**Kick-off: cart-carrying transport robot**

Hospitals and parts warehouses push thousands of roll cages and shelf carts by hand. They want a small robot that drives under an ordinary cart, lifts it off its wheels and carries it, finding its own way among people. We will build 500 a year.

**Cart and load**
- Carts have 200 to 230 mm of clear height underneath and 500 mm between their wheels.
- Payload is 100 kg, cart included. Its centre lies up to 700 mm above the floor and within 50 mm of the robot's middle.
- Cart wheels must hang at least 15 mm clear, within 8 s.

**Driving**
- 1.2 m/s loaded, stopping within 0.5 m on a dry, level floor.
- Ramps up to 1:12, floor dips of 5 mm, freshly mopped floors.
- At most 800 mm long, for our customers' lifts.
- At most 45 kg. Two people load it into a van, and they will grip it by whatever they can reach.

**Duty**
- 7 hours on a charge; recharged unattended within 3.5 hours.

**Safety**
- Lowering a cart must leave the finger gap of ISO 13854 (25 mm) between the robot's own parts.
- Anyone must be able to stop it from either end.
- If it dies under a cart, one person must be able to lower the cart and push the robot away.

**Cost and making**
- Works cost below 4,500 euros.
- We are a small machine builder with our own metal, plastics and electronics shops. A mould is only approved if it makes at least 800 parts a year. Our deburring drum takes small parts only.

Please come back with a layout, the sums behind it and an honest list of what still needs testing.

## Design

## What a 200 mm cart leaves for machinery

The deck rests at 193 mm, 7 under the lowest cart. Mat, plate and frame take 2 + 5 + 5 = 12 mm, and the finger gap takes 27: the 25 asked for, and 2 for tolerances. So the hood's top is at 154 mm, and wheels, battery and the lift's drive must all live under it. The highest cart needs 230 + 15 = 245 mm. A stroke of 58 reaches 251.

I take 40 kg for the robot, so 140 kg moves. A 1:12 ramp pulls with 140 × 9.81 × 0.083 = 114 N. Stopping from 1.2 m/s in 0.5 m needs 1.44 m/s², or 202 N. At a friction of 0.6, the driven tyres must then carry 336 N.

## Keeping weight on the driven tyres

Two driven wheels at mid-length steer by their speed difference, and four casters carry the corners. How the tyres are loaded decides the chassis.

- Driven wheels fixed between fixed casters lose their grip in a 5 mm dip.
- Wheels pressed down by springs alone would need 336 N all the time. The empty robot weighs 392 N, so its four casters would share 56 N.
- A bogie on each side, shared by drive wheel and rear caster, presses harder as the load grows. I choose this.

The pivot lies 184 mm behind the axle and 106 ahead of the trailing caster wheel, so the tyre takes 106/290 = 37 % of the pivot's load. A spring of 198 N adds to it; with one of 124 N, a stop with the load 50 mm forward would take nearly 0.5 m before any response time. With 100 kg aboard, I estimate 475 N on both tyres together, good for 285 N at a friction of 0.6. Empty, about 30 kg rest above the pivots, and the front casters keep (30 × 9.81 × 0.184 − 396 × 0.086) / 0.434 = 46 N.

The pivots also lie behind the rear lift columns, at 160, so a load between the columns can't rock the chassis back. The tyre rises 7.7 mm and drops 9.6 before polyurethane buffers stop the bogie. The bogies are milled from 6061 plate. Each turns on a 12 mm stainless pin in bronze bushes, in a fork cut from aluminium profile.

## A motor that fits inside the wheel

A geared 100 W motor is about 90 mm long. Between the battery's side at 61 and the tyre's inner face at 137 there are 76, and the lift's belt runs there too. So the motor goes into the hub: a bought frameless stator, 100 mm across, on a fixed hollow axle, driving directly.

The tyre is 140 mm. Risen by 7.7 it stands at 148, under a hood ceiling of 151.5; a 150 mm tyre would strike.

On the ramp, slope and 2 % rolling resistance ask (114 + 27) × 0.07 / 2 = 4.9 N m of each wheel. The motor gives 6 rated and 15 at peak. A 10 N m spring-applied brake sits inboard of each hub. Each gives 10 / 0.07 = 143 N, so together they hold the ramp's 114 N with room to spare.

Bearings on both sides of the tyre's middle carry the hub. An O-ring seals its cover, and a moulded housing keeps mop water off boards and belt. Hub, cover and stator carrier are turned from 6061, the axle from C45.

## Lifting at four corners with one motor

A scissor lift would sit where the battery belongs, and it pushes worst when flat: with arms at 10 degrees, 981 / tan 10° = 5.6 kN. Four screws at 320 × 180 mm leave the middle free and hold an off-centre cart level. Four motors would need three more drivers and software to stay in step. One motor and one toothed belt keep the screws together mechanically, which the cost aim settles.

Raising 100 kg and the deck takes 1,053 N. The gearmotor gives 2.9 N m at 300 rpm. At 2 mm lead and 25 % efficiency that is 2π × 2.9 × 0.25 / 0.002 = 2,280 N before belt losses. The stroke takes 5.8 s. The Tr12 × 2 thread climbs at 3.3 degrees, under the 5.7 of a friction of 0.1, and so holds the load without a brake; creep under shaking is to be tested.

Bronze nuts push 25 mm stainless columns up through acetal bushes. In each bearing block a 6200 takes the thrust. People will lift the robot by its deck, which pulls the screws upward, so two washers hold that bearing down.

## A tall load and hard braking

Both brakes together give 286 N, or 2.0 m/s² at 140 kg. Braking in reverse tips the chassis about the bogie pivots. With about 130 kg above them, less the springs' push, this happens at roughly (130 × 9.81 × 0.184 − 396 × 0.086) / 65 = 3.1 m/s², or 2.3 with the load 50 mm aft, and 2.16 with the lowest cart lifted 51 mm. The brakes' 2.04 is only 6 % below that, so their highest torque is to be settled with the maker. The motors at peak could reach 3.1, so the controller must limit them to 2 m/s², and to 1.2 when the robot starts up a 1:12 ramp or brakes backward down one, where the slope adds 0.8.

## Steel inside, shared moulds outside

At 500 a year, laser-cut and bent S235 needs no dies. A 3 mm tray with two welded cross members forms the chassis. These pieces are too large for the deburring drum, so their blanks are brushed.

A mould needs 800 parts a year, so both ends share their covers. Hood, end cover, bumper and deck rim are each used twice, the rear one turned round. The side covers and wheel housings also repeat. The fascias differ only in holes, which inserts form in one mould. All these are PC-ABS, except the ABS wheel housings.

## Seeing, stopping and being pushed

Two laser scanners at opposite corners look out through the gap under the deck. A depth camera at each end watches below their plane. There is a stop button at each end; either cuts the drives and lets the brakes fall in. A ribbon switch under the deck's rim does the same if it meets a hand.

With no power, a latching knob at the rear lifts both brakes by Bowden cables. A ring ratchet on a hexagon under the lift motor lowers the cart in 29 turns.

## Energy and leads

The pack holds 25.2 V × 30 Ah = 756 Wh. It lies on the floor in the middle, with the main boards on its strap. Nine tenths of it at an estimated mean of 85 W last 8 hours. Two plated strips at the rear take 12 A from the dock.

Phase and encoder leads leave each wheel through the axle's 10 mm bore. They loop beside the bogie before they reach the chassis. A coiled cord serves the deck's edge switch.

## Building and servicing it

Forks, screw units and lift motor go into the tray first. Each nut is run down on its screw's collar before the belt goes on. Half a tooth of 20 at 2 mm lead then levels the columns within 0.05 mm. Bogies, casters, electronics, wheels, covers, battery, hoods and deck follow.

A worn wheel lifts out with its arm and brake after two M8 screws, once deck, hoods, side cover and housing are off and its leads and Bowden cable unhooked. The bogie stays in.

## Check against the brief

- Cart fit: met; 193 mm high under 200, and 380 wide between wheels 500 apart.
- Clearance under cart wheels: met; 21 mm against 15 at the highest cart, in 5.8 s of the 8.
- Payload and speed: forces met, 2,280 N of lift for 1,053, and 1.2 m/s up the ramp takes 141 × 1.2 / 2 = 85 W of each 100 W motor. The strength of deck, bogies and chassis isn't shown, and is to be worked out.
- Stop in 0.5 m: 0.35 m by the brakes with full grip. At a friction of 0.6 braking takes weight off the tyres, and springs of 124 N would leave them 380 N, or 340 with the load 50 mm forward. The two fitted springs push 148 N harder. By the bogie's levers 148 × (0.192 − 0.106 × 0.348 / 0.434) / 0.248 = 64 N of that reach the tyres, less 14 that the harder braking takes off again. So 430 N give 430 × 0.6 / 140 = 1.84 m/s² and 0.39 m, and with the load forward 390 N give 1.67 and 0.43. Response time comes on top, 0.06 m for each 0.05 s: at 0.05 s the worst case takes 0.49, or 0.50 with the lowest cart lifted, and a slower response misses, so it must be held to 0.05 s; to be tested. Stiffer springs would shorten the stop, but bring tipping backward nearer.
- Load 700 mm high, 50 mm off: not shown yet for braking backward, at 2.04 m/s² against 2.16. The front casters stand only 120 mm from the middle line, so the controller must also slow the robot in tight turns, to 0.7 m/s² sideways, about half of what I estimate would tip it; to be tested.
- Ramp 1:12: torque met, 4.9 N m of 6, and holding on a dry ramp, 286 N of brake and 234 of grip against 114; grip on a wet one is to be tested. The crest asks for about 9.5 mm of tyre rise, which squeezes the upper buffer; to be tested.
- Dips of 5 mm: within the bogies' travel, 7.7 up and 9.6 down. A front caster may go light on a twisted floor; to be tested.
- Mopped floors: sealed hubs and housings; tightness and wet grip are to be tested.
- Length: met, 722 mm of 800, or 728 with the release knob pulled.
- Mass: about 40 kg estimated against 45; to be weighed. Lifting it by deck rim, bumpers or covers is to be tested.
- 7 hours: 8 estimated with a new pack, but under 7 once it has lost over an eighth, so its service life is to be worked out; to be tested.
- Recharge in 3.5 hours: 30 / 12 = 2.5, and about 2.9 with the computer running, before the taper near full charge; to be tested. The dock isn't in the model yet.
- Finger gap: met on paper; 27 mm, or 26 aslant between scanners and lift frame. The lead screws' collars are 6.5 mm thick for this: at 4.5 the gap would be exactly 25, with nothing spare for tolerances. To be measured.
- Stop from either end: there is a button at each end, but both sit 134 mm above the floor, and a long cart overhangs them; reach to be tested. That misses the target: such carts need a stop button at hand height on both ends, tied by safety-rated radio to whichever robot carries them, which may not drive without that link. Ordinary carts have no such buttons, so who fits and pays for them is to be settled.
- Dead robot: knob and hexagon are built in, but the ratchet is a separate tool that must be at hand, so this is missed until it is clipped to the robot. The hexagon lies 114 mm inside the bumper's edge, so with its grip the ratchet must be about 200 long, and the rear face has only about 150 free beside the release knob. A place within reach is to be worked out, and the lowering to be tested, as is pushing the robot out with the knob pulled.
- Mould rule: met; at two or more per robot, each mould makes at least 1,000 parts a year against 800. Window and contact panel are flat and need none.
- Cost: not costed, so 4,500 euros isn't shown; bought parts, making and moulds are to be priced before release. One lift motor, shared moulds and bent steel serve it.

These weak spots stay open. Down a ramp the stop takes about 0.6 m, or 0.7 at a friction of 0.6, and 0.84 if the load then lies 50 mm forward, which the scanners' stopping field must cover; its size is to be worked out. Changing the battery means taking off deck and hoods; whether that suits the customers is to be asked.

Two more need a cure. Bumpers protect only at a creep of 0.05 m/s, so the scanners must be safety-rated and open the stop loop themselves; their fit under the deck and their price are to be worked out. A hand can still be caught between deck and cart, so the deck may rise only while those scanners see nobody within arm's reach of the cart.

The model that follows doesn't have the dock, the carts' stop buttons, the safety scanners, the lift guard, the controller's limits or the ratchet's clip yet. It can't be released without them.

design.py (build123d, millimetres) builds the pieces and their assembly, and ends with product, the parts list, where each made piece names the folder of its shop programs. Its other words: bodies: what moves as one, the first standing still; joins: how the copies of a body hold; joints: a tree, each at 0 in the pose drawn; stops: copies that meet at the end of a range; couples: gears, screws, belts and cables; rolls: how it runs on the floor; springs: their two ends; cables: drawn only; order: each copy with the way it comes from, and how far; show: about six seconds of the product at work; along: threaded on before the wire is fixed; carries: the load of its use; yearly: how many are made in a year; spec: the ratings, loads, sizes and flows of such a product; drives: what moves each axis; tools: tool points with their payload. Part 1 of 4:

FILE: design.py
"""Cart-carrying transport robot: two hub-motor wheels, each on a sprung bogie with a rear caster, two front casters, and a deck lifted by four lead screws.

+x is forward, +y is left. Covers and chassis are drawn about the robot's middle on the floor; the rear ones are the front ones turned round.
"""

import functools
import math

from build123d import *


# ---------------------------------------------------------------- outside
LENGTH, WIDTH, HEIGHT = 722, 380, 193
STROKE = 58
WALL, SEAM, ROOT_R = 2.5, 0.5, 1
DRAFT, SHUT_OFF = 0.6, 3  # degrees: of the mouldings' faces, and of the edges at which cavity and core meet
BAND_Z, WAIST_Z, TOP_Z = 25, 110, 154
# outlines in plan, below and above: height, half length, half width, corner radius
BAND = ((BAND_Z, 360, 187, 74), (WAIST_Z, 342, 184, 58))
HOOD = ((WAIST_Z, 335, 181.5, 54), (TOP_Z, 331, 180, 51))
BUMPER = ((BAND_Z, LENGTH / 2, WIDTH / 2, 75), (50, 360.5, 189.5, 74.5))
FINGER_GAP = 27  # what is left under the deck when it is down: the 25 of ISO 13854, and 2 for tolerances
RIM = ((TOP_Z + FINGER_GAP + 2, 335, 178, 55), (HEIGHT, 334.7, 177.7, 54.7))  # the sensing edge stands 2 below it
EDGE, EDGE_INSET, EDGE_LEAD_AT, EDGE_LEAD_HOLE = (7, 3), 3.6, (112, -135), 14  # sensing edge under the rim, and its lead's way through the hood
LEDGE = (331, 176.5, 50)  # inner edge of the ledge that the hood stands on
BAND_EDGE_R, HOOD_EDGE_R, BUMPER_EDGE_R, FASCIA_EDGE_R = 2, 4, 2, 2
SEAM_X, BUMPER_X, BUMPER_GAP, BUMPER_END_GAP, BUMPER_LEDGE = 231, 210, 3, 6, 8
NOTCH_Z, NOTCH_LOW, NOTCH_HIGH, NOTCH_R = 64, 72, 107, 8  # the sensor bay: its floor, its half width below and above, and its corners
FASCIA_X, FASCIA_BACK, FASCIA_HALF = 331, 317, 112
SILL_LOW, SILL_HIGH = (350, 67), (FASCIA_X, 85)  # x and z of the sloping sill's edges
PANE_T, PANE_EYE, OPENING_HALF, OPENING_Z = 1.5, (36, 16), 34, (69, 82)
STOP_AT, STOP_RECESS_D, STOP_RECESS = (-81, 134), 34, 8  # y and z
CAMERA_AT, BUTTON_AT, EYE_D, CAMERA_RECESS = (0, 128), (28, 128), 8, (18, 0.6)  # the lit button is on the fascia, clear of the deck
ROCKER_AT, ROCKER_D, RELEASE_AT = (84, 132), 20, (68, 102)  # main switch and the brakes' hand release, rear end only
PANEL_D = 16  # stop button, status lamp and hand release, M16 x 1
LAMP_AT = (292, 146)
VENT_Y, VENT_Z, VENT = 138, 136, (18, 7)
LIGHT_Z, LIGHT_PITCH, LIGHT_D, LIGHT_HOLE = 75, 17, 7, 7.3
DECK_WINDOW = (78, 110)
COLUMN_X, COLUMN_Y = 160, 90

# ---------------------------------------------------------------- chassis
SHEET, THIN = 3, 2  # the inside radius of every bend is one thickness
PAN_Z, SHELF_Z, FLANGE_Z = 23, 83, WAIST_Z - WALL  # upper faces
TRAY_Y, TRAY_END, PAN_END, FLANGE_Y, CHEEK_Z = 176, 275, 208, 154, 60
WHEEL_WELL = (66, 129, 34)  # half length, inner edge, top in the side wall
WHEEL_GAP_X, BRAKE_WELL = 88, (32, 112)  # the brake dips into the floor: half length, inner edge
HOUSING_Z, HOUSING_R, HOUSING_Y, HOUSING_WALL = 76, 75.5, 127, 1.6  # wheel housing: the middle and inside of its arch, and its inner face
HOUSING_TOP, HOUSING_CROWN = TOP_Z - WALL - 1, (40, 12)  # it ends under the hood; the notch in its crown, into which the tyre rises
HOUSING_SLOT, HOUSING_FIX, HOUSING_BOSS = (100, 78), (83, 85), 10  # width and middle of the slot for the brake; x and z of the screws
RISER_X, NOSE_X, NOSE_HALF, NOSE_Z = 200, 314, 55, 27
WING = ((NOSE_X, 95), (340, 95), (340, 128), (292, TRAY_Y))
BELT_GATE, SHELF_OPENING, TONGUE = (134, 25), (76, 80), (218, 116)  # the floor's tongue carries the idlers: its end and width
BOGIE_GATE = (304, 66, 42)  # in the rear member: its end, width and sill
BOARD_SHELF_L, BOARD_SHELF_Y, BOARD_SHELF_TAB, BOARD_SHELF_FIX = 82, (62, 76, 146), (16, 172), (32, 68)  # y of its foot's edge, its leg and its top's edge
FIX_Y, SIDE_FIX_X, END_FIX_X = 165, (100, 212), 267
COVER_BOSS_AT, MOUNTS_AT, GROMMET_AT, GROMMET_HOLE = (326, 124), ((332, 104), (227, 164)), (301, 69), 10
MOUNT_D, MOUNT_H, MOUNT_STUD = 15, 30, 10
BRIDGE_Z, BRIDGE_W, BRIDGE_Y, BRIDGE_FOOT_Y, BRIDGE_FIX = 138, 60, 150, 174, 36
BRIDGE_NOTCH = (18, 80)  # the battery strap lifts out between the bridges
HOOD_FIX_Y = (-130, 0, 130)
CLIP_AT, CLIP_HOLE, CLIP = (140, 116), 4.8, (10, 31, 5)
LIDAR_AT, LIDAR_D, LIDAR_FIX = (222, -112), 36, ((-17, -17), (17, 17))
LIDAR_ROOM, DETOUR_W = (76, 70), 26  # frame and plate keep a finger's gap from the scanners
BRACKET_HALF, BRACKET_TOP, BRACKET_FOOT_X, BRACKET_FIX = 58, 147, 290, (298, 40)
FASCIA_BOSSES = [(y, z) for y in (-48, 48) for z in (101, 139)]
DEPTH_Z, DEPTH_FIX_Y, DEPTH_X = 75.5, 41, 320
CAMERA_FIX = 11
SWITCH_Z, SWITCH_X, SWITCH_REACH = 39, 307, 21.5
PAD_X = SWITCH_X + SWITCH_REACH + 0.5
BUMPER_TRAVEL, BUMPER_SWAY, STOP_PAD_Y, STOP_RIB_X = 5, 3, 40, 232  # back and sideways, until pads and ribs meet the steel
BUMPER_RIB = 1.8  # its ribs, and the walls of its pads
FLANK_AT, FLANK_TAB, FLANK_REACH = (217, 36), (236, 29, 44), 7.8  # x and z of a flank switch; the end, lower and upper edge of its tab
DROP_AT, DROP_FIX = (318, 135), ((-6, 0), (6, 0))  # ahead of the casters and outside their track
CONTACT_Y, CONTACT, CONTACT_T, CONTACT_LEG = 57, (18, 7), 0.5, 7  # one on each side of the rear depth camera's eye
DUMP_AT, DUMP, DUMP_FIX = (140, -143), (66, 48, 24), (35, 37)  # the braking resistor, which the floor cools
TIGHT = 0.015  # of a bearing in its housing, N7
CLEAR = {2.2: 2.6, 2.9: 3.4, 3: 3.4, 3.5: 3.9, 4: 4.5, 5: 5.5, 6: 6.6, 8: 9}  # clearance holes
CLINCH = {4: 5.4, 5: 6.4, 6: 8.7}  # holes for self-clinching nuts

# ---------------------------------------------------------------- casters
CASTER_X, CASTER_Y, CASTER_D, CASTER_W, CASTER_TRAIL, CASTER_FIX = 270, 120, 60, 22, 20, 44
CASTER_TOP = SHELF_Z - SHEET

# ---------------------------------------------------------------- drive wheels, along the axle from the tyre's middle, outward positive
TRACK, TYRE_D, TYRE_W = 310, 140, 36
AXLE_Z = TYRE_D / 2
HUB_D, HUB_BORE, HUB_FLOOR, HUB_CAP, HUB_PCD = 124, 112, 11, 19.5, 118
COVER_T, SPIGOT_END, BRAKE_HUB_D, BRAKE_HUB_FLATS, BRAKE_HUB_END = 3, -14, 30, 26, -32
SEAL_CORD, SEAL_GROOVE_D, SEAL_GROOVE_W = 1.5, 109.7, 2
INNER_BEARING, OUTER_BEARING, INNER_BEARING_AT = (20, 32, 7), (12, 24, 6), -18  # 6804 and 6901
STATOR_D, STATOR_BORE, STACK, STACK_AT, SLOTS, POLES = 100, 66, 18, -10.5, 27, 30
CARRIER_AT, CARRIER_END, CARRIER_RIM, CARRIER_BORE, KNURL_D = 3, 9.5, -8, 60, 18
ENCODER_SEAT, ENCODER_FIX = 40, (7, 24)
AXLE_SEAT, AXLE_FLATS, AXLE_BORE, AXLE_END, LEAD_HOLE, LEAD_AT = 17, 15, 10, -71, 12, -4
AXLE_WASHER = (30, 17, 3)  # ISO 7089 M16, hardened
ARM_T, ARM_AT = 20, -51
ARM_FACE = ARM_AT + ARM_T / 2
BRAKE_D, BRAKE_T, BRAKE_FIX, BRAKE_THREAD, DISC_D, DISC_AT = 94, 19, 43, 7, 72, -29.5
BRAKE_LUG, BRAKE_LUG_AT = (14, 11, 16), (-51, ARM_FACE + 6.5)  # holds the release cam and the Bowden cable's stop
PHASE_D, PHASE_LEADS, ENCODER_D, ENCODER_LEAD = 2, ((-2.2, -1.6), (0, -1.6), (2.2, -1.6)), 3, (0, 2.2)  # where they lie in the axle
PHASE_HOLE, PHASE_AT, PHASE_CHANNEL = 12, 23.5, 8  # through the carrier's web, and out over the stack to the winding

# ---------------------------------------------------------------- bogies
# Each shares its load between a drive wheel and the rear caster. The pivots lie behind the rear columns, so that no load between the columns can rock the chassis;
# a spring adds to the tyre's share. The tyres take 270 N empty and 480 N with 100 kg on the deck, whose centre may lie 195 behind the middle.
PIVOT_X, ROCK = -184, (-2.4, 3)  # the tyre rises 8 and drops 10 to the buffers; on the crest of a 1:12 ramp the upper one gives, and it rises 9.5
ARM_Y = TRACK / 2 + ARM_AT
BOGIE_Z, BOGIE_NOSE, BOGIE_CHEEK, BOGIE_TAIL, BOGIE_PAD = (53, 89), -60, -82, (-125, -206, 122), (-228, 60)  # the tail: where it leaves the arm's line, where it spreads to the pad, its inner face
BOGIE_OUT, BOGIE_R = CASTER_Y + BOGIE_PAD[1] / 2, (11, 3)  # inside and outside corners
FORK_Y, BOSS_W = (BOGIE_TAIL[2] + BOGIE_OUT) / 2, BOGIE_OUT - BOGIE_TAIL[2]
# The wheel arm carries axle, motor and brake. Two screws hold it on the bogie, so that a worn wheel lifts out by itself.
ARM_Z, ARM_HALF, ARM_TAIL, ARM_CHIN, ARM_NECK, ARM_R = (56, 84), 52, (-124, 111), (14, 63), -8, (6, 3)  # the tail's end and top; the chin clears the belt
ARM_SCREWS_X, ARM_THREAD, ARM_DOWELS_X, ARM_DOWEL = (-70, -114), 20, (-83, -101), (6, 16)
PIN_D, PIN_ACCESS, BUSH_D, BUSH_L, BUSH_FLANGE = 12, 20, 16, 12, (22, 2)  # the pin goes in and out through the tray's wall
FORK_GAP, FORK_LEG, FORK_L, FORK_H, FORK_WEB, FORK_FIX = BOSS_W + 2 * BUSH_FLANGE[1] + 0.6, 10, 30, 59, (20, 26), 18
FOOT_THREAD = 11  # M5, in forks, bearing blocks and spring posts
POST_AT, POST_D, POST_L, POST_HOLE, POST_WASHER, BUFFER = (-98, FORK_Y), 8, 95, 11, (30, 5.3, 2), (20, 25)
POST_TOP = PAN_Z + POST_L
SPRING_D, SPRING_WIRE, SPRING_COILS, SPRING_FREE, SPRING_L = 28, 3, 4, 44, POST_TOP - BOGIE_Z[1]  # 13.2 N/mm, 198 N as fitted

# ---------------------------------------------------------------- lift, with the deck down
SCREW_D, LEAD, JOURNAL_D, JOURNAL_L, COLLAR_D, COLLAR_T = 12, 2, 10, 36, 15, 6.5  # Tr12 x 2, ISO 2904; the deck rests on the collars
UPPER, LOWER, IDLER = (10, 30, 9), (10, 19, 5), (20, 47, 14)  # 6200, which takes the thrust; 6800; 6204
BLOCK_W, BLOCK_H, BLOCK_BACK, BLOCK_FOOT, BLOCK_JAW = 36, 37.5, (-32, -20), (16, 6), (19, 24)  # the tips of foot and jaw, and their inner faces
BLOCK_SCREWS, BLOCK_DOWELS = ((-26, 11), (-26, -11)), ((11, 12), (11, -12))  # a round dowel places a block or a fork, and a diamond pin clocks it
PIN_COLLAR, PIN_COLLAR_SEAT = (6, 1), (6.5, 1.1)  # the diamond pin's collar is caught between its counterbore and the floor
RETAINER_PCD, RETAINER_THREAD, RETAINER_WASHER = 38, 8, (12, 4.3, 1)  # two washers, ISO 7093 M4, lap the upper bearing's outer ring: a load off the middle pulls the far screws up
COLLAR_Z = PAN_Z + BLOCK_H
UPPER_Z, LOWER_Z = COLLAR_Z - UPPER[2], PAN_Z + BLOCK_FOOT[1] - LOWER[2]
NUT_D, NUT_L, NUT_FLANGE_D, NUT_FLANGE_T = 18, 24, 32, 4
NUT_Z = COLLAR_Z + COLLAR_T
SCREW_L, TIP_THREAD, END_WASHER = COLLAR_T + STROKE + NUT_L, 10, (15, 5.3, 2)  # the nut runs between the collar and a washer on the tip
KEY_Z, KEY_FLOOR = 10, 7.3  # a set screw in the column keys the nut: height, and radius of its pocket's floor
COLUMN_D, COLUMN_BORE, COLUMN_DEPTH, SPIGOT_D, SPIGOT_FLATS = 25, 16, 86, 18, 14
COLUMN_Z = NUT_Z + NUT_FLANGE_T
GUIDE_D, GUIDE_FLANGE, GUIDE_PCD, GUIDE_TOP = 32, (52, 5), 42, TOP_Z  # flush with the hood, for the finger gap
MAT_T, PLATE_T, FRAME_T, RIM_FLANGE = 2, 5, 5, (19, 2)
PLATE_Z = HEIGHT - MAT_T - PLATE_T
FRAME_Z = PLATE_Z - FRAME_T
MAT, MAT_GAP = (663, 349, 51.5), 0.5
PLATE = (662, 348, 51)  # under the mat, clear of the round corner of its seat in the rim
FRAME_END, RAIL_W, PLATE_FIX_X = 310, 36, (-292, -56, 56, 292)
RIM_FIX, RIM_SLOT = ((30, 164), (30, -164), (250, 164), (250, -164), (321, 0)), 5.4  # the last is round; the others are slots that point at it
TEETH, BELT_PITCH, BELT_W, BELT_T, BELT_LENGTH = 20, 5, 12, 1.75, 1240  # HTD 5M, 248 teeth, closed by a pinned joint
PITCH_R = TEETH * BELT_PITCH / (2 * math.pi)
PULLEY_R, PULLEY_H, SPACER = PITCH_R - 0.57, BELT_W + 4, (14, 10.1, 6)
PULLEY_Z = UPPER_Z - SPACER[2] - PULLEY_H
SET_SCREW_Z, SHAFT_FLAT = PULLEY_Z + PULLEY_H / 2, 4
BELT_Z = SET_SCREW_Z - BELT_W / 2
IDLER_Y = PULLEY_R + BELT_T + IDLER[1] / 2
IDLER_X = COLUMN_X + IDLER_Y
MOTOR_X = IDLER_X + (BELT_LENGTH - 4 * COLUMN_X - 4 * COLUMN_Y + 2 * IDLER_Y - math.pi * (2 * PITCH_R + IDLER_Y)) / 2
MOTOR_Z, MOTOR_PILOT, MOTOR_PCD, CRANK_END = 55, 25, 40, (8, BAND_Z - 10)  # a hexagon under the pulley, and its tip: a ring ratchet reaches it under the bumper
BAY_X, BAY_FIX = 248, (40, 100)  # the shelf's opening, with the four screws of saddle or computer
SADDLE_L, SADDLE_Y, SADDLE_FOOT_Y = 64, 32, 60
LIMIT_Y, LIMIT_W, LIMIT_FOOT = 50, 22, 36
LIMITS_Z, LIMIT_SLOT = (NUT_Z + 1, NUT_Z + STROKE), 3  # each switch trips a few mm before its stop, and the encoder counts the rest

# ---------------------------------------------------------------- battery and boards
BATTERY, PAD, PAD_SQUEEZED = (240, 122, 78), (200, 100, 4), 3
STRAP_Z = PAN_Z + BATTERY[2] + 2 * PAD_SQUEEZED + THIN
STRAP_X, STRAP_Y, STRAP_LEG, STRAP_FOOT_X, STRAP_LIP, STRAP_FIX = 121, 61.5, 72, 146, (180, 18), (136, 24)
PACK_VOLTS, PCB_T, PCB_HOLE, LIGHT_FIX_D = 25.2, 1.6, 3.2, 2.7
POWER_BOARD, CONTROL_BOARD, MAIN_FIX, MAIN_X, MAIN_Z = (100, 132), (92, 112), (82, 96), 66, STRAP_Z - THIN + 8
MAIN_FUSE_AT = (-3, 41)
DRIVER_BOARD, DRIVER_FIX, DRIVER_AT, DRIVER_Z = (78, 84), (66, 48), (248, 110), SHELF_Z - SHEET + 10
REAR_BOARD_Z = FLANGE_Z + 8  # lift driver and speaker stand over the bogies
LIGHT_BOARD, LENS_W, LENS_T, LENS_BACK, LENS_BOSS_END = (22, 44), 11, 1.8, -5, -9
COMPUTER = (74, 84, 34)

# ---------------------------------------------------------------- patterns
SIGNS, MIDDLE = (1, -1), [(0, 0)]
COLUMNS = [(COLUMN_X, COLUMN_Y), (-COLUMN_X, COLUMN_Y), (-COLUMN_X, -COLUMN_Y), (COLUMN_X, -COLUMN_Y)]
CASTERS = [(CASTER_X, CASTER_Y), (-CASTER_X, CASTER_Y), (-CASTER_X, -CASTER_Y), (CASTER_X, -CASTER_Y)]
IDLERS = [(-IDLER_X, s * IDLER_Y) for s in SIGNS]
FORKS = [(PIVOT_X, s * FORK_Y) for s in SIGNS]
BLOCK_SEATS = [Location((x, y, PAN_Z), 45 + 90 * k) for k, (x, y) in enumerate(COLUMNS)]
LIMIT_FIX = [(-COLUMN_X, -LIMIT_Y + y) for y in (17, 29)]


def grid(size, centre=(0, 0)):
    """The four corners of a rectangle."""
    return [(centre[0] + u * size[0] / 2, centre[1] + v * size[1] / 2) for u in SIGNS for v in SIGNS]


def ring(pcd, count, start=0):
    """Points on a pitch circle."""
    turns = [math.radians(start + 360 * k / count) for k in range(count)]
    return [(pcd / 2 * math.cos(a), pcd / 2 * math.sin(a)) for a in turns]


def both(*points):
    """Each point, left and right."""
    return [(x, s * y) for x, y in points for s in SIGNS]


def spots(seats, points):
    """Where the points of a piece lie in plan, for each of its seats."""
    return [tuple((seat * Pos(*p)).position)[:2] for seat in seats for p in points]


FORK_SCREWS = [p for fork in FORKS for p in grid((FORK_FIX, FORK_GAP + FORK_LEG), fork)]
FORK_DOWELS = [(x, y + s * (FORK_GAP + FORK_LEG) / 2) for x, y in FORKS for s in SIGNS]
ARM_SCREWS, ARM_DOWELS = ([(x, ARM_Y) for x in xs] for xs in (ARM_SCREWS_X, ARM_DOWELS_X))
DUMP_SCREWS = grid(DUMP_FIX, DUMP_AT)
STRAP_SCREWS = both(STRAP_FIX, (-STRAP_FIX[0], STRAP_FIX[1]))
BRIDGE_SCREWS = grid((BRIDGE_FIX, 2 * FIX_Y), (COLUMN_X, 0))
GUIDE_SCREWS = [(COLUMN_X + x, s * (COLUMN_Y + y)) for s in SIGNS for x, y in ring(GUIDE_PCD, 3, 30)]
CASTER_HOLES = grid((CASTER_FIX, CASTER_FIX))
CASTER_SCREWS = [(CASTER_X + x, s * CASTER_Y + y) for s in SIGNS for x, y in CASTER_HOLES]
DROP_SCREWS = both(*[(DROP_AT[0] + x, DROP_AT[1] + y) for x, y in DROP_FIX])
BOARD_SHELF_SCREWS = both(*[(DRIVER_AT[0] + s * BOARD_SHELF_FIX[0], BOARD_SHELF_FIX[1]) for s in SIGNS])
BOARD_TAB_SCREWS = both((-DRIVER_AT[0], FIX_Y))
HOUSING_SCREWS = [(s * HOUSING_FIX[0], HOUSING_FIX[1]) for s in SIGNS]
SCANNERS = [(s * LIDAR_AT[0], s * LIDAR_AT[1]) for s in SIGNS]
DRIVER_POSTS = [p for s in SIGNS for p in grid(DRIVER_FIX, (DRIVER_AT[0], s * DRIVER_AT[1]))]
MAIN_POSTS = [p for s in SIGNS for p in grid(MAIN_FIX, (s * MAIN_X, 0))]
CAMERA_POSTS = both((0, CAMERA_FIX + 9))
PLATE_SCREWS = both(*[(x, COLUMN_Y) for x in PLATE_FIX_X])
SIDE_SCREWS = [(s * x, FIX_Y) for x in SIDE_FIX_X for s in SIGNS]
COVER_SCREWS = [*SIDE_SCREWS, *both((END_FIX_X, FIX_Y))]
BAY_SCREWS = grid(BAY_FIX, (BAY_X, 0))
HUB_SCREWS = ring(HUB_PCD, 6, 30)
RETAINERS = ring(RETAINER_PCD, 2, 135)  # across the block, clear of the lower limit switch


# ================================================================ sketches and bodies that several pieces use
def level(z):
    return Plane.XY.offset(z)


def outline_at(rows, z, inset=0):
    """Half length, half width and corner radius of a cover at height z."""
    low, high = rows
    share = (z - low[0]) / (high[0] - low[0])
    return [a + (b - a) * share - inset for a, b in zip(low[1:], high[1:])]


def plan(z, half_length, half_width, radius):
    with BuildSketch(level(z)) as sketch:
        RectangleRounded(2 * half_length, 2 * half_width, radius)
    return sketch.sketch


@functools.cache
def hull(rows, z0, z1, inset=0, edge=0):
    """The solid inside a cover's outlines from z0 to z1, with its top edge rounded."""
    with BuildPart() as body:
        loft([plan(z, *outline_at(rows, z, inset)) for z in (z0, z1)], ruled=True)
        if edge:
            fillet(body.edges().group_by(Axis.Z)[-1], edge)
    return body.part


def polygon(plane, points):
    with BuildSketch(plane) as sketch:
        with BuildLine():
            Polyline(*points, close=True)
        make_face()
    return sketch.sketch


def mirrored(half):
    """A symmetric outline from its right half."""
    return [*half, *[(-u, v) for u, v in reversed(half)]]


def discs(plane, points, d):
    with BuildSketch(plane) as sketch:
        with Locations(*points):
            Circle(d / 2)
    return sketch.sketch


def panels(plane, points, size, radius=0):
    with BuildSketch(plane) as sketch:
        with Locations(*points):
            RectangleRounded(*size, radius) if radius else Rectangle(*size)
    return sketch.sketch


def double_d(plane, points, d, flats):
    with BuildSketch(plane) as sketch:
        with Locations(*points):
            Circle(d / 2)
            Rectangle(d + 1, flats, mode=Mode.INTERSECT)
    return sketch.sketch


def bent_section(plane, path, thickness, radius=None):
    """The section of a bent sheet about its middle line."""
    with BuildSketch(plane) as sketch:
        with BuildLine():
            FilletPolyline(*path, radius=(radius or thickness) + thickness / 2)
        trace(line_width=thickness)
    return sketch.sketch


def stepped(start, *steps):
    """The half section of a stepped round about Z: from start, each (diameter, end) in turn."""
    points, z = [(0, start)], start
    for d, end in steps:
        points += [(d / 2, z), (d / 2, end)]
        z = end
    return polygon(Plane.XZ, [*points, (0, z)])


def drilled(d, mouth, end):
    """The half section of a blind hole about Z, with the drill's point."""
    tip = end + math.copysign(0.3 * d, end - mouth)
    return polygon(Plane.XZ, [(0, mouth), (d / 2, mouth), (d / 2, end), (0, tip)])


def rims(part, *where):
    """The round edges about Z of each (diameter, z)."""
    circles = part.edges().filter_by(GeomType.CIRCLE)
    return [e for e in circles for d, z in where if abs(2 * e.radius - d) < 0.01 and (e.arc_center - Vector(0, 0, z)).length < 0.01]


def tapped_holes(places, d, depth):
    """Blind tapped holes: plain at the major diameter, and drilled on at the core's. Each goes down its place's -Z."""
    core, pitch = {3: (2.5, 0.5), 4: (3.3, 0.7), 5: (4.2, 0.8), 6: (5, 1)}[d]
    with BuildPart() as hole:
        revolve(stepped(0, (d, -depth)), Axis.Z)
        revolve(drilled(core, 0, -depth - 3 * pitch), Axis.Z)
    return [place * hole.part for place in places]


def at(x, y, z, way=(0, 0, 1)):
    """A place whose +Z points along way."""
    return Location(Plane((x, y, z), x_dir=(0, 1, 0) if way[0] else (1, 0, 0), z_dir=way))


DOWN, FORWARD, BACKWARD = (0, 0, -1), (1, 0, 0), (-1, 0, 0)
LOW = (Align.CENTER, Align.CENTER, Align.MIN)
HIGH = (Align.CENTER, Align.CENTER, Align.MAX)


# ================================================================ covers
def notch_outline(grow=0, top=WAIST_Z + 20):
    """The sensor bay seen from ahead, grown or shrunk all round."""
    slope = (NOTCH_HIGH - NOTCH_LOW) / (WAIST_Z - NOTCH_Z)
    side = grow * math.hypot(1, slope)
    return [(NOTCH_LOW + side + slope * (z - NOTCH_Z), z) for z in (NOTCH_Z - grow, top)]


def notch_cutter():
    """The sensor bay, with its four corners blended."""
    floor, lip = notch_outline(top=WAIST_Z)
    half = [floor, lip, (NOTCH_HIGH + 2 * NOTCH_R, WAIST_Z), (NOTCH_HIGH + 2 * NOTCH_R, TOP_Z)]
    with BuildSketch(Plane.YZ.offset(FASCIA_BACK)) as bay:
        add(polygon(Plane.XY, mirrored(half)))
        fillet(bay.vertices().filter_by(lambda v: abs(v.X) < NOTCH_HIGH + 1), NOTCH_R)
    return bay.sketch


def light_seat(side):
    """The middle of a front corner's three lights, on the cover's face; +Z looks out of the corner."""
    def corner(z):
        half_length, half_width, radius = outline_at(BAND, z)
        return Vector(half_length, side * half_width, z) - Vector(1, side, 0) * radius * (1 - math.sqrt(0.5))
    outward = Vector(1, side, 0).normalized()
    lean = (corner(BAND_Z) - corner(WAIST_Z)).dot(outward) / (WAIST_Z - BAND_Z)
    return Plane(corner(LIGHT_Z), x_dir=(-side, 1, 0), z_dir=outward + Vector(0, 0, lean))


LIGHTS = [(0, k * LIGHT_PITCH) for k in (-1, 0, 1)]
LIGHT_FIX = [(0, s * LIGHT_PITCH / 2) for s in SIGNS]
COVER_FOOT_Z, BOSS_GRIP = BUMPER[1][0] + BUMPER_GAP, 11


def seam(x, z):
    """The drafted plane where a front piece ends."""
    return Plane((x, 0, z), z_dir=(1, 0, -0.01))


END_COVER_SEAM, HOOD_SEAM, BUMPER_SEAM, RIM_SEAM = seam(SEAM_X + SEAM, COVER_FOOT_Z), seam(SEAM / 2, WAIST_Z), seam(BUMPER_X, BAND_Z), seam(SEAM / 2, RIM[0][0])


def seam_relief(rows, end, ceiling):
    """Bevels the walls' inner edges at a front piece's seam, more toward the foot, so that they lean enough for the mould to shut on."""
    def section(z):
        side = outline_at(rows, ceiling, WALL)[1] + 0.05 + (ceiling - z) * math.tan(math.radians(SHUT_OFF))
        x = end.origin.X - (z - end.origin.Z) * end.z_dir.Z / end.z_dir.X
        tail = end.origin.X - 5 - (ceiling - z) * math.tan(math.radians(SHUT_OFF))
        half = [(tail, side), (x, side), (x + 6, side - 3)]
        return polygon(level(z), [*half, *[(u, -v) for u, v in reversed(half)]])
    with BuildPart() as relief:
        loft([section(end.origin.Z - 1), section(ceiling)], ruled=True)
    return relief.part


def end_cover_room():
    """Inside the end cover, round the cheeks of the sensor bay."""
    with BuildPart() as room:
        add(hull(BAND, BAND_Z, FLANGE_Z, WALL))
        extrude(polygon(Plane.YZ.offset(FASCIA_X + SEAM), mirrored(notch_outline(WALL))), 30, dir=FORWARD, mode=Mode.SUBTRACT)
        skin = room.faces().sort_by_distance((LENGTH / 2, 0, BAND_Z + 10))[0]
        roots = skin.edges().filter_by(lambda e: e.center().Z > BAND_Z + 1 and abs(e.center().Y) < NOTCH_HIGH)
        ceiling = room.edges().group_by(Axis.Z)[-1].filter_by(lambda e: e.center().X < 0 or abs(e.center().Y) > NOTCH_HIGH + 2)
        fillet(roots + ceiling, ROOT_R)
    return room.part


def make_end_cover(light_holes=True):
    with BuildPart() as cover:
        add(hull(BAND, COVER_FOOT_Z, WAIST_Z, edge=BAND_EDGE_R))
        add(end_cover_room(), mode=Mode.SUBTRACT)
        extrude(plan(FLANGE_Z, *LEDGE), WALL, mode=Mode.SUBTRACT)
        split(bisect_by=END_COVER_SEAM)
        add(seam_relief(BAND, END_COVER_SEAM, FLANGE_Z), mode=Mode.SUBTRACT)
        extrude(notch_cutter(), 50, dir=FORWARD, mode=Mode.SUBTRACT)
        # lugs on the ledge, and two bosses that stand on the shelf
        extrude(panels(level(FLANGE_Z), both((END_FIX_X, FIX_Y + 3)), (18, 22), 3), WALL)
        extrude(discs(level(FLANGE_Z), both((END_FIX_X, FIX_Y)), CLEAR[4]), WALL, mode=Mode.SUBTRACT)
        extrude(panels(level(FLANGE_Z), both((COVER_BOSS_AT[0] + 1, COVER_BOSS_AT[1])), (16, 16), 3), WALL)
        with Locations(*[(x, y, SHELF_Z) for x, y in both(COVER_BOSS_AT)]):
            Cone(3.5, 3.9, FLANGE_Z - SHELF_Z, align=LOW)
            Cone(1.45, 1.33, BOSS_GRIP, align=LOW, mode=Mode.SUBTRACT)
        with Locations(*[(x, y, SHELF_Z + BOSS_GRIP) for x, y in both(COVER_BOSS_AT)]):
            Cone(2, 2.3, WAIST_Z - SHELF_Z - BOSS_GRIP, align=LOW, mode=Mode.SUBTRACT)
        for side in SIGNS if light_holes else ():
            extrude(discs(light_seat(side), LIGHTS, LIGHT_HOLE), 5, both=True, mode=Mode.SUBTRACT)
    return cover.part


LUG_TIP, SIDE_LIP, RIB_Y = FIX_Y - 6, BAND[0][2] - 5, TRAY_Y + SHEET + 0.3


def drafted(z, from_y, y, way, angle=DRAFT):
    """A point of a face that has height z at from_y, and rises (way 1) or falls outward."""
    return y, z + way * (y - from_y) * math.tan(math.radians(angle))


def side_cover_ends():
    """The side cover seen from the side, with its steps for the bumpers."""
    half = [(BUMPER_X - BUMPER_END_GAP, -10), (BUMPER_X - BUMPER_END_GAP, COVER_FOOT_Z), (SEAM_X - SEAM, COVER_FOOT_Z), (SEAM_X - SEAM, TOP_Z)]
    with BuildPart() as ends:
        extrude(polygon(Plane((0, LUG_TIP, 0), x_dir=(-1, 0, 0), z_dir=(0, 1, 0)), mirrored(half)), 30, dir=(0, 1, 0), taper=DRAFT)
    return ends.part


def side_cover_section():
    low, high, seat = BAND[0][2], BAND[1][2], TRAY_Y - SHEET
    under_ledge = drafted(FLANGE_Z, seat, LEDGE[1], -1)
    with BuildSketch(Plane.YZ) as section:
        add(polygon(Plane.XY, [(SIDE_LIP, BAND_Z), drafted(BAND_Z, SIDE_LIP, low, 1), drafted(WAIST_Z, LEDGE[1], high, -1), (LEDGE[1], WAIST_Z),
                               drafted(WAIST_Z, LEDGE[1], LUG_TIP, 1), drafted(FLANGE_Z, seat, LUG_TIP, -1), under_ledge,
                               drafted(under_ledge[1], LEDGE[1], high - WALL, -1, SHUT_OFF), drafted(BAND_Z + WALL, SIDE_LIP, low - WALL, 1, SHUT_OFF), (SIDE_LIP, BAND_Z + WALL)]))
        fillet(section.vertices().filter_by(lambda v: abs(v.X - high) < 0.01), BAND_EDGE_R)
        fillet(section.vertices().filter_by(lambda v: WALL - 0.01 < high - v.X < WALL + 0.01 or abs(v.X - low + WALL) < 0.01), ROOT_R)
    return section.sketch


def make_side_cover():
    with BuildPart() as cover:
        extrude(side_cover_section(), SEAM_X, both=True)
        add(side_cover_ends(), mode=Mode.INTERSECT)
        # slotted lugs on the ledge, and ribs that bear on the tray's wall
        with BuildSketch(level(FLANGE_Z - 1)):
            with Locations((0, LEDGE[1])):
                Rectangle(LENGTH, 30, align=(Align.CENTER, Align.MAX))
            with Locations(*[(x, LEDGE[1]) for x, _ in SIDE_SCREWS]):
                Trapezoid(20, 20, 86, rotation=180, align=(Align.CENTER, Align.MIN), mode=Mode.SUBTRACT)
            with Locations(*SIDE_SCREWS):
                Circle(CLEAR[4] / 2)
            with Locations(*[(x, y - 5) for x, y in SIDE_SCREWS]):
                Trapezoid(CLEAR[4] + 0.7, 10, 88)
        extrude(amount=2 * WALL, mode=Mode.SUBTRACT)
        rib_plane = Plane((0, RIB_Y, 0), x_dir=(-1, 0, 0), z_dir=(0, 1, 0))
        ribs = extrude(panels(rib_plane, [(x, 68) for x in (-180, -90, 0, 90, 180)], (1.3, 62)), 8, taper=-1, mode=Mode.PRIVATE)
        add(ribs & hull(BAND, BAND_Z, WAIST_Z, WALL / 2))
    return cover.part


def vent_cutter(side, grow=0):
    """A corner slot of the hood, as its slide forms it."""
    with BuildPart() as slot:
        with BuildSketch(Plane.YZ.offset(FASCIA_BACK + 5)):
            with Locations((side * VENT_Y, VENT_Z)):
                SlotOverall(VENT[0] + grow, VENT[1] + grow)
        extrude(amount=80, taper=-1.5)
    return slot.part


HOOD_WELLS = [(COLUMN_X, y) for y in HOOD_FIX_Y]
HOOD_HOLES = [(both((COLUMN_X, COLUMN_Y)), GUIDE_D + 2), ([LIDAR_AT], LIDAR_D + 3), ([LAMP_AT], PANEL_D + 0.2), ([EDGE_LEAD_AT], EDGE_LEAD_HOLE), ([(0, 0)], 22)]


def fascia_gap():
    return polygon(Plane.YZ.offset(FASCIA_BACK - SEAM), mirrored([(FASCIA_HALF + SEAM + 0.5, WAIST_Z - 1), (FASCIA_HALF + SEAM, TOP_Z + 1)]))


def make_hood():
    ceiling = TOP_Z - WALL
    with BuildPart() as hood:
        add(hull(HOOD, WAIST_Z, TOP_Z, edge=HOOD_EDGE_R))
        add(hull(HOOD, WAIST_Z - 5, ceiling, WALL, HOOD_EDGE_R - WALL), mode=Mode.SUBTRACT)
        split(bisect_by=HOOD_SEAM)
        add(seam_relief(HOOD, HOOD_SEAM, ceiling), mode=Mode.SUBTRACT)
        extrude(fascia_gap(), 30, dir=FORWARD, mode=Mode.SUBTRACT)
        # ribs, and wells that are screwed down on the guide bridge
        extrude(panels(level(ceiling), [(x, 0) for x in (40, 110, 295)], (1.4, 230)), -3)
        extrude(panels(level(ceiling), both((167.5, 63)), (255, 1.4)), -3)
        with Locations(*[(x, y, BRIDGE_Z) for x, y in HOOD_WELLS]):
            Cone(6.3, 6.7, ceiling - BRIDGE_Z, align=LOW)
        with Locations(*[(x, y, BRIDGE_Z + WALL) for x, y in HOOD_WELLS]):
            Cone(4.3, 4.7, TOP_Z - BRIDGE_Z - WALL, align=LOW, mode=Mode.SUBTRACT)
        extrude(discs(level(BRIDGE_Z), HOOD_WELLS, CLEAR[4]), WALL, mode=Mode.SUBTRACT)
        for points, d in HOOD_HOLES:
            extrude(discs(level(ceiling), points, d), WALL, mode=Mode.SUBTRACT)
        add([vent_cutter(side) for side in SIGNS], mode=Mode.SUBTRACT)
    return hood.part


def bumper_pad(face_x, y, width, inset):
    """The outer body of a pad behind the bumper's face or, with an inset, the hollow in it."""
    low, high = BAND_Z + 5 - inset, BUMPER[1][0] - (WALL if inset else 0)
    front, grown = BUMPER[1][1] - 1.5, (0, -0.6) if inset else (-0.6, 0)  # within the wall; draft
    with BuildPart() as pad:
        loft([panels(level(z), [((face_x + front) / 2 + inset / 2, y)], (front - face_x - inset + grow, width - 2 * inset + grow)) for z, grow in zip((low, high), grown)])
    return pad.part


def pad_hollow(face_x, y, width):
    with BuildPart() as hollow:
        add(bumper_pad(face_x, y, width, BUMPER_RIB))
        add(hull(BUMPER, BAND_Z - 5, BUMPER[1][0], WALL), mode=Mode.INTERSECT)
        fillet(hollow.edges() - hollow.edges().group_by(Axis.Z)[0], ROOT_R)
    return hollow.part


def make_bumper():
    top = BUMPER[1][0]
    with BuildPart() as bumper:
        add(hull(BUMPER, BAND_Z, top, edge=BUMPER_EDGE_R))
        add(hull(BUMPER, BAND_Z - 5, top - WALL, WALL, ROOT_R), mode=Mode.SUBTRACT)
        extrude(plan(top - WALL, *outline_at(BUMPER, top, BUMPER_LEDGE)), WALL, mode=Mode.SUBTRACT)
        split(bisect_by=BUMPER_SEAM)
        add(seam_relief(BUMPER, BUMPER_SEAM, top - WALL), mode=Mode.SUBTRACT)
        # lugs for the four rubber mounts
        (front_x, front_y), (side_x, side_y) = MOUNTS_AT
        extrude(panels(level(top), both((front_x + 8, front_y)), (32, 18), 3), -WALL)
        extrude(panels(level(top), both((side_x, side_y + 6.5)), (18, 29), 3), -WALL)
        extrude(discs(level(top), both(*MOUNTS_AT), CLEAR[4]), -WALL, mode=Mode.SUBTRACT)
        # the middle pad presses the switch, the outer two meet the steel nose, and a rib on each flank the tray's tab
        for pad in ((PAD_X, 0, 30), *[(NOSE_X + BUMPER_TRAVEL, s * STOP_PAD_Y, 24) for s in SIGNS]):
            add(bumper_pad(*pad, 0) & hull(BUMPER, BAND_Z, top, edge=BUMPER_EDGE_R))
            add(pad_hollow(*pad), mode=Mode.SUBTRACT)
        tip, root = TRAY_Y + SHEET + BUMPER_SWAY, BUMPER[1][2] - WALL / 2
        extrude(panels(level(top - WALL), both((STOP_RIB_X, (tip + root) / 2)), (BUMPER_RIB, root - tip)), FLANK_TAB[1] - top + WALL, taper=DRAFT)
    return bumper.part


SILL_RUN, SILL_RISE = SILL_LOW[0] - SILL_HIGH[0], SILL_HIGH[1] - SILL_LOW[1]
SILL_W = math.hypot(SILL_RUN, SILL_RISE)
SILL = Plane(((SILL_LOW[0] + SILL_HIGH[0]) / 2, 0, (SILL_LOW[1] + SILL_HIGH[1]) / 2), x_dir=(0, 1, 0), z_dir=(SILL_RISE, 0, SILL_RUN))


@functools.cache
def fascia_body(inset=0):
    """The fascia's outer body or, with an inset, the room in it; its rim has a degree of draft."""
    def front_view(x):
        shrink = inset + (x - FASCIA_BACK) * math.tan(math.radians(1))
        shoulder = WAIST_Z + SEAM + shrink
        half = [*notch_outline(-SEAM - shrink, shoulder), (FASCIA_HALF - shrink, shoulder), (FASCIA_HALF - shrink, TOP_Z - shrink)]
        with BuildSketch(Plane.YZ.offset(x)) as view:
            add(polygon(Plane.XY, mirrored(half)))
            if inset:
                fillet(view.vertices().filter_by(lambda v: v.Y > WAIST_Z), 1.5 * ROOT_R)
            fillet(view.vertices().group_by(Axis.Y)[0], NOTCH_R - SEAM - shrink)
        return view.sketch
    back, kink = FASCIA_BACK - 2 * bool(inset), inset * (SILL_W - SILL_RISE) / SILL_RUN
    side_view = [(back, BAND_Z), (SILL_LOW[0] - inset, BAND_Z), (SILL_LOW[0] - inset, SILL_LOW[1] - kink), (FASCIA_X - inset, SILL_HIGH[1] - kink), (FASCIA_X - inset, TOP_Z + 5), (back, TOP_Z + 5)]
    with BuildPart() as body:
        loft([front_view(back), front_view(SILL_LOW[0] + 1)], ruled=True)
        extrude(polygon(Plane.XZ, side_view), WIDTH, both=True, mode=Mode.INTERSECT)
        fillet(body.edges().sort_by_distance((FASCIA_X - inset, 0, SILL_HIGH[1] - kink))[0], ROOT_R + inset)  # the sill's root
        if inset == WALL:  # this round runs right round face and sill
            fillet(body.edges().sort_by_distance((FASCIA_X, 0, TOP_Z))[0], ROOT_R)
        elif not inset:
            fillet(body.edges().sort_by_distance((FASCIA_X, 0, TOP_Z))[0], FASCIA_EDGE_R)
    return body.part


def sill_openings(contacts=False):
    """Behind the sill's pane: for the depth camera and, at the rear, for the charging contacts."""
    openings = [(0, 2 * OPENING_HALF), *[(s * CONTACT_Y, CONTACT[0] + 3) for s in SIGNS if contacts]]
    with BuildPart() as opening:
        for y, width in openings:
            extrude(panels(Plane.YZ.offset(FASCIA_BACK + 5), [(y, sum(OPENING_Z) / 2)], (width, OPENING_Z[1] - OPENING_Z[0]), 2), 35, taper=-1)
    return opening.part


def stop_recess():
    """From the fascia's face inward."""
    with BuildPart() as recess:
        Cone(STOP_RECESS_D / 2, STOP_RECESS_D / 2 - 0.3, STOP_RECESS, align=LOW)
        fillet(recess.edges().sort_by(Axis.Z)[-1], ROOT_R)
    return recess.part


def stop_cup():
    """The wall round the recess, from the fascia's inner face inward, blended at its root."""
    r, skirt = STOP_RECESS_D / 2 + 2, 1.2 * ROOT_R
    with BuildPart() as cup:
        with BuildSketch(Plane.XZ) as section:
            add(polygon(Plane.XY, [(0, -1), (r + skirt, -1), (r + skirt, 0), (r, 0), (r - 0.3, STOP_RECESS), (0, STOP_RECESS)]))
            fillet(section.vertices().filter_by(lambda v: r - 1 < v.X < r + 0.1), ROOT_R)
        revolve(axis=Axis.Z)
    return cup.part


def make_fascia(switches=False):
    face, inner = Plane.YZ.offset(FASCIA_X), FASCIA_X - WALL
    with BuildPart() as fascia:
        add(fascia_body())
        add(fascia_body(WALL), mode=Mode.SUBTRACT)
        add(at(inner, *STOP_AT, BACKWARD) * stop_cup() & fascia_body(WALL / 2))
        add(at(FASCIA_X, *STOP_AT, BACKWARD) * stop_recess(), mode=Mode.SUBTRACT)
        extrude(discs(face, [STOP_AT], PANEL_D + 0.2), -STOP_RECESS - WALL, mode=Mode.SUBTRACT)
        extrude(discs(face, [CAMERA_AT, BUTTON_AT], EYE_D + 0.2), -WALL, mode=Mode.SUBTRACT)
        extrude(discs(face, [CAMERA_AT], CAMERA_RECESS[0]), -CAMERA_RECESS[1], taper=30, mode=Mode.SUBTRACT)
        for centre, d in ((ROCKER_AT, ROCKER_D), (RELEASE_AT, PANEL_D)) if switches else ():
            extrude(discs(face, [centre], d + 0.2), -WALL, mode=Mode.SUBTRACT)
        add(sill_openings(switches), mode=Mode.SUBTRACT)
        # bosses for the bracket and for the depth camera
        with Locations(*[at(NOSE_X + THIN, y, z, FORWARD) for y, z in FASCIA_BOSSES]):
            Cone(3, 3.25, inner - NOSE_X - THIN, align=LOW)
            Cone(1.2, 1.08, inner - NOSE_X - THIN, align=LOW, mode=Mode.SUBTRACT)
        with BuildPart(mode=Mode.PRIVATE) as bosses:
            with Locations(*[at(DEPTH_X, s * DEPTH_FIX_Y, DEPTH_Z, FORWARD) for s in SIGNS]):
                Cone(2.1, 2.35, 24, align=LOW)
                Cone(0.95, 0.85, 10, align=LOW, mode=Mode.SUBTRACT)
        add(bosses.part & fascia_body(WALL / 2))
    return fascia.part


def make_front_fascia():
    return make_fascia()


def make_rear_fascia():
    return make_fascia(switches=True)


def make_window():
    with BuildPart() as window:
        extrude(polygon(Plane.XY, mirrored([(NOTCH_LOW, 1 - SILL_W / 2), (NOTCH_LOW + 11, SILL_W / 2 - 2)])), PANE_T, dir=(0, 0, 1))
        fillet(window.edges().filter_by(Axis.Z), 2)
        extrude(panels(Plane.XY, MIDDLE, PANE_EYE, 2), PANE_T, mode=Mode.SUBTRACT)  # the depth camera's eye
    return window.part


def make_contact_panel():
    slots = [(s * CONTACT_Y + u * (CONTACT[0] / 2 - 0.75), 0) for s in SIGNS for u in SIGNS]
    with BuildPart() as panel:
        add(make_window())
        extrude(panels(Plane.XY, slots, (2, CONTACT[1] + 0.6)), PANE_T, mode=Mode.SUBTRACT)
    return panel.part


def make_charging_contact():
    half, middle = (CONTACT[0] - CONTACT_T) / 2, CONTACT_T / 2
    with BuildPart() as contact:
        section = bent_section(Plane.XZ, mirrored([(half, -CONTACT_LEG), (half, middle)]), CONTACT_T, 2 * CONTACT_T)
        extrude(section, CONTACT[1] / 2, both=True)
    return contact.part


def make_light_lens():
    with BuildPart() as lens:
        extrude(panels(level(LENS_BACK), [(0, 0)], (LENS_W, LIGHT_BOARD[1]), 2), LENS_T)
        extrude(discs(level(LENS_BACK), LIGHTS, LIGHT_D), -LENS_BACK)
        # hollows over the LEDs, and bosses for the board
        extrude(discs(level(LENS_BACK), LIGHTS, 4), 3, taper=3, mode=Mode.SUBTRACT)
        with Locations(*[(x, y, LENS_BOSS_END) for x, y in LIGHT_FIX]):
            Cone(2.4, 2.5, LENS_BACK - LENS_BOSS_END, align=LOW)
            Cone(0.98, 0.9, 6, align=LOW, mode=Mode.SUBTRACT)
    return lens.part


# ================================================================ deck
def plate_seat():
    with BuildPart() as seat:
        extrude(plan(PLATE_Z, MAT[0] / 2 + MAT_GAP, MAT[1] / 2 + MAT_GAP, MAT[2] + MAT_GAP), HEIGHT - PLATE_Z, taper=-1)
        fillet(seat.edges().group_by(Axis.Z)[0], ROOT_R)
    return seat.part

def make_deck_rim():
    (low, *_), flange_z = RIM[0], PLATE_Z - RIM_FLANGE[1]
    with BuildPart() as rim:
        add(hull(RIM, low, HEIGHT, edge=1.5))
        add(hull(RIM, low - 1, flange_z, WALL, ROOT_R), mode=Mode.SUBTRACT)
        add(plate_seat(), mode=Mode.SUBTRACT)
        extrude(plan(flange_z, *outline_at(RIM, low, RIM_FLANGE[0])), RIM_FLANGE[1], mode=Mode.SUBTRACT)
        split(bisect_by=RIM_SEAM)
        *slots, nose = RIM_FIX
        with BuildSketch(level(flange_z)):  # the slots take up what the moulding shrinks, and what it grows when warm
            with Locations(nose):
                Circle(CLEAR[3] / 2)
            for x, y in slots:
                with Locations((x, y)):
                    SlotOverall(RIM_SLOT, CLEAR[3], rotation=math.degrees(math.atan2(y - nose[1], x - nose[0])))
        extrude(amount=RIM_FLANGE[1], mode=Mode.SUBTRACT)
    return rim.part


RIM_SCREWS = [(s * x, s * y) for s in SIGNS for x, y in RIM_FIX]
SINK_D = 13.5  # for ISO 10642 M6


def make_deck_plate():
    with BuildPart() as plate:
        extrude(panels(Plane.XY, [(0, 0)], PLATE[:2], PLATE[2]), PLATE_T)
        extrude(panels(Plane.XY, [(0, 0)], DECK_WINDOW, 6), PLATE_T, mode=Mode.SUBTRACT)
        with Locations(*[(x, y, PLATE_T) for x, y in COLUMNS + PLATE_SCREWS]):
            CounterSinkHole(CLEAR[6] / 2, SINK_D / 2, counter_sink_angle=90)
        extrude(discs(Plane.XY, RIM_SCREWS, 3), PLATE_T, mode=Mode.SUBTRACT)
        extrude(discs(Plane.XY, SCANNERS, LIDAR_ROOM[1]), PLATE_T, mode=Mode.SUBTRACT)  # under the mat
    return plate.part


def make_deck_mat():
    with BuildPart() as mat:
        with BuildSketch():
            RectangleRounded(*MAT)
            RectangleRounded(*DECK_WINDOW, 6, mode=Mode.SUBTRACT)
            with Locations(*COLUMNS):
                Circle(7.5, mode=Mode.SUBTRACT)
        extrude(amount=MAT_T)
    return mat.part


def make_lift_frame():
    inner = 2 * COLUMN_Y - RAIL_W
    end_bay = FRAME_END - 20 - COLUMN_X - RAIL_W / 2
    with BuildPart() as frame:
        with BuildSketch() as plan_view:
            outside = RectangleRounded(2 * FRAME_END, 2 * COLUMN_Y + RAIL_W, 12)
            RectangleRounded(2 * COLUMN_X - RAIL_W, inner, 15, mode=Mode.SUBTRACT)
            with Locations(*[(s * (COLUMN_X + (RAIL_W + end_bay) / 2), 0) for s in SIGNS]):
                Rectangle(end_bay, inner, mode=Mode.SUBTRACT)
            add(discs(Plane.XY, SCANNERS, LIDAR_ROOM[0] + 2 * DETOUR_W) & outside)  # two rails go round the scanners
            add(discs(Plane.XY, SCANNERS, LIDAR_ROOM[0]), mode=Mode.SUBTRACT)
            fillet(plan_view.vertices().filter_by(lambda v: COLUMN_X < abs(v.X) < FRAME_END - 15), 6)
        extrude(amount=FRAME_T)
        extrude(double_d(Plane.XY, COLUMNS, SPIGOT_D + 0.3, SPIGOT_FLATS + 0.3), FRAME_T, mode=Mode.SUBTRACT)
        extrude(discs(Plane.XY, PLATE_SCREWS, 6), FRAME_T, mode=Mode.SUBTRACT)
    return frame.part


# ================================================================ chassis
DOWEL_D, STANDOFF_HOLE = 4, 4.2


def make_tray():
    wall, pan, flange = TRAY_Y + SHEET / 2, PAN_Z - SHEET / 2, FLANGE_Z - SHEET / 2
    well_x, well_y, well_z = WHEEL_WELL
    tab_x, tab_low, tab_high = FLANK_TAB
    side_view = [(PAN_END, 0), (PAN_END, tab_low), (tab_x, tab_low), (tab_x, tab_high), (PAN_END, tab_high), (PAN_END, CHEEK_Z), (TRAY_END, CHEEK_Z),
                 (TRAY_END, TOP_Z), (WHEEL_GAP_X, TOP_Z), (WHEEL_GAP_X, FLANGE_Z - 10)]
    with BuildPart() as tray:
        path = [(-FLANGE_Y, flange), (-wall, flange), (-wall, pan), (wall, pan), (wall, flange), (FLANGE_Y, flange)]
        extrude(bent_section(Plane.YZ, path, SHEET), TRAY_END, both=True)
        extrude(polygon(Plane.XZ, mirrored(side_view)), WIDTH, both=True, mode=Mode.INTERSECT)
        extrude(panels(level(PAN_Z), [(20 - TONGUE[0], 0)], (40, TONGUE[1]), 6), -SHEET)
        extrude(panels(Plane.XY, both((0, well_y + 40)), (2 * well_x, 80), 4), well_z, mode=Mode.SUBTRACT)
        extrude(panels(Plane.XY, both((0, BRAKE_WELL[1] + 15)), (2 * BRAKE_WELL[0], 30), 4), PAN_Z, mode=Mode.SUBTRACT)
        pan_holes = [(spots(BLOCK_SEATS, BLOCK_SCREWS) + FORK_SCREWS + both(POST_AT), CLEAR[5]), (spots(BLOCK_SEATS, BLOCK_DOWELS) + FORK_DOWELS, DOWEL_D + 0.02),
                     (IDLERS, CLEAR[6]), (STRAP_SCREWS, CLINCH[5]), (LIMIT_FIX, 3), (DUMP_SCREWS, CLEAR[4])]
        for points, d in pan_holes:
            extrude(discs(level(PAN_Z), points, d), -SHEET, mode=Mode.SUBTRACT)
        for points, d in ((COVER_SCREWS, CLINCH[4]), (BRIDGE_SCREWS, CLINCH[5])):
            extrude(discs(level(FLANGE_Z), [(s * x, s * y) for s in SIGNS for x, y in points], d), -SHEET, mode=Mode.SUBTRACT)
        extrude(discs(level(FLANGE_Z), BOARD_TAB_SCREWS, 3), -SHEET, mode=Mode.SUBTRACT)
        for points, d in ((HOUSING_SCREWS, CLEAR[2.9]), ([(s * FLANK_AT[0], FLANK_AT[1]) for s in SIGNS], 8.2), ([(PIVOT_X, AXLE_Z)], PIN_ACCESS)):
            extrude(discs(Plane.XZ, points, d), WIDTH, both=True, mode=Mode.SUBTRACT)
    return tray.part


def cross_member(own_holes):
    """What the front and the rear member share: riser, shelf with its wings, and nose."""
    riser, shelf, nose = RISER_X + SHEET / 2, SHELF_Z - SHEET / 2, NOSE_X - SHEET / 2
    relief_x, relief_y = NOSE_X - 3 * SHEET - 1, NOSE_HALF + 4
    with BuildPart() as member:
        extrude(bent_section(Plane.XZ, [(riser, PAN_Z), (riser, shelf), (WING[1][0], shelf)], SHEET), TRAY_Y, both=True)
        half = [(RISER_X, TRAY_Y), *reversed(WING), (NOSE_X, relief_y), (relief_x, relief_y)]
        extrude(polygon(Plane.XY, [*half, *[(x, -y) for x, y in reversed(half)]]), SHELF_Z, dir=(0, 0, 1), mode=Mode.INTERSECT)
        extrude(bent_section(Plane.XZ, [(relief_x, shelf), (nose, shelf), (nose, NOSE_Z)], SHEET), NOSE_HALF, both=True)
        chamfer(member.edges().filter_by(Axis.X).group_by(Axis.Z)[0], 2 * SHEET)  # the riser clears the tray's bends
        extrude(panels(level(SHELF_Z), [(BAY_X, 0)], SHELF_OPENING, 4), -SHEET, mode=Mode.SUBTRACT)
        shelf_holes = [(BAY_SCREWS, CLINCH[5]), (both(*MOUNTS_AT), CLINCH[4]), (both(BRACKET_FIX), 3), (DROP_SCREWS, CLEAR[3]),
                       (both(COVER_BOSS_AT), CLEAR[3.5]), (both(GROMMET_AT), GROMMET_HOLE)]
        for points, d in shelf_holes + own_holes:
            extrude(discs(level(SHELF_Z), points, d), -SHEET, mode=Mode.SUBTRACT)
        extrude(discs(Plane.YZ.offset(NOSE_X), [(0, SWITCH_Z)], 12.2), -SHEET, mode=Mode.SUBTRACT)
    return member.part


def make_cross_member():
    return cross_member([(CASTER_SCREWS, CLINCH[6]), (DRIVER_POSTS, STANDOFF_HOLE)])


def make_rear_member():
    """With a gate for the belt, and one for each bogie."""
    end, width, sill = BOGIE_GATE
    with BuildPart() as member:
        add(cross_member([(BOARD_SHELF_SCREWS, 3)]))
        extrude(panels(Plane.YZ.offset(RISER_X), [(0, PAN_Z)], (BELT_GATE[0], 2 * BELT_GATE[1]), 5), SHEET, mode=Mode.SUBTRACT)
        extrude(panels(level(sill), both((RISER_X, CASTER_Y)), (2 * (end - RISER_X), width), 6), SHELF_Z, mode=Mode.SUBTRACT)
    return member.part


def make_board_shelf():
    """Bridges a bogie's gate, from the rear member to the tray's flange."""
    (edge, leg, top_edge), (tab_w, tab_end), x = BOARD_SHELF_Y, BOARD_SHELF_TAB, DRIVER_AT[0]
    foot, top = SHELF_Z + THIN / 2, FLANGE_Z + THIN / 2
    with BuildPart() as shelf:
        extrude(bent_section(Plane.YZ.offset(x), [(edge, foot), (leg + THIN / 2, foot), (leg + THIN / 2, top), (top_edge, top)], THIN), BOARD_SHELF_L / 2, both=True)
        extrude(panels(level(FLANGE_Z), [(x, tab_end - 20)], (tab_w, 40), 3), THIN)
        extrude(discs(level(SHELF_Z), BOARD_SHELF_SCREWS, CLEAR[3]), THIN, mode=Mode.SUBTRACT)
        for points, d in ((grid(DRIVER_FIX, DRIVER_AT), STANDOFF_HOLE), ([(x, FIX_Y)], CLEAR[3])):
            extrude(discs(level(FLANGE_Z), points, d), THIN, mode=Mode.SUBTRACT)
    return shelf.part


def side_plane(y):
    """An upright plane that looks in from the left side."""
    return Plane.XZ.offset(-y)


def arch(y, radius, middle, foot):
    with BuildSketch(side_plane(y)) as section:
        with BuildLine():
            CenterArc((0, middle), radius, 0, 180)
            Polyline((-radius, middle), (-radius, foot), (radius, foot), (radius, middle))
        make_face()
    return section.sketch


def arch_edges(part):
    """Round the inner face, without its foot."""
    return part.faces().sort_by(Axis.Y)[0].edges().sort_by(Axis.Z)[1:]


HOUSING_FOOT = Plane((0, TRAY_Y - 4, PAN_Z + 1)).rotated((-SHUT_OFF, 0, 0))  # it rises toward the inner wall, for the mould to shut on
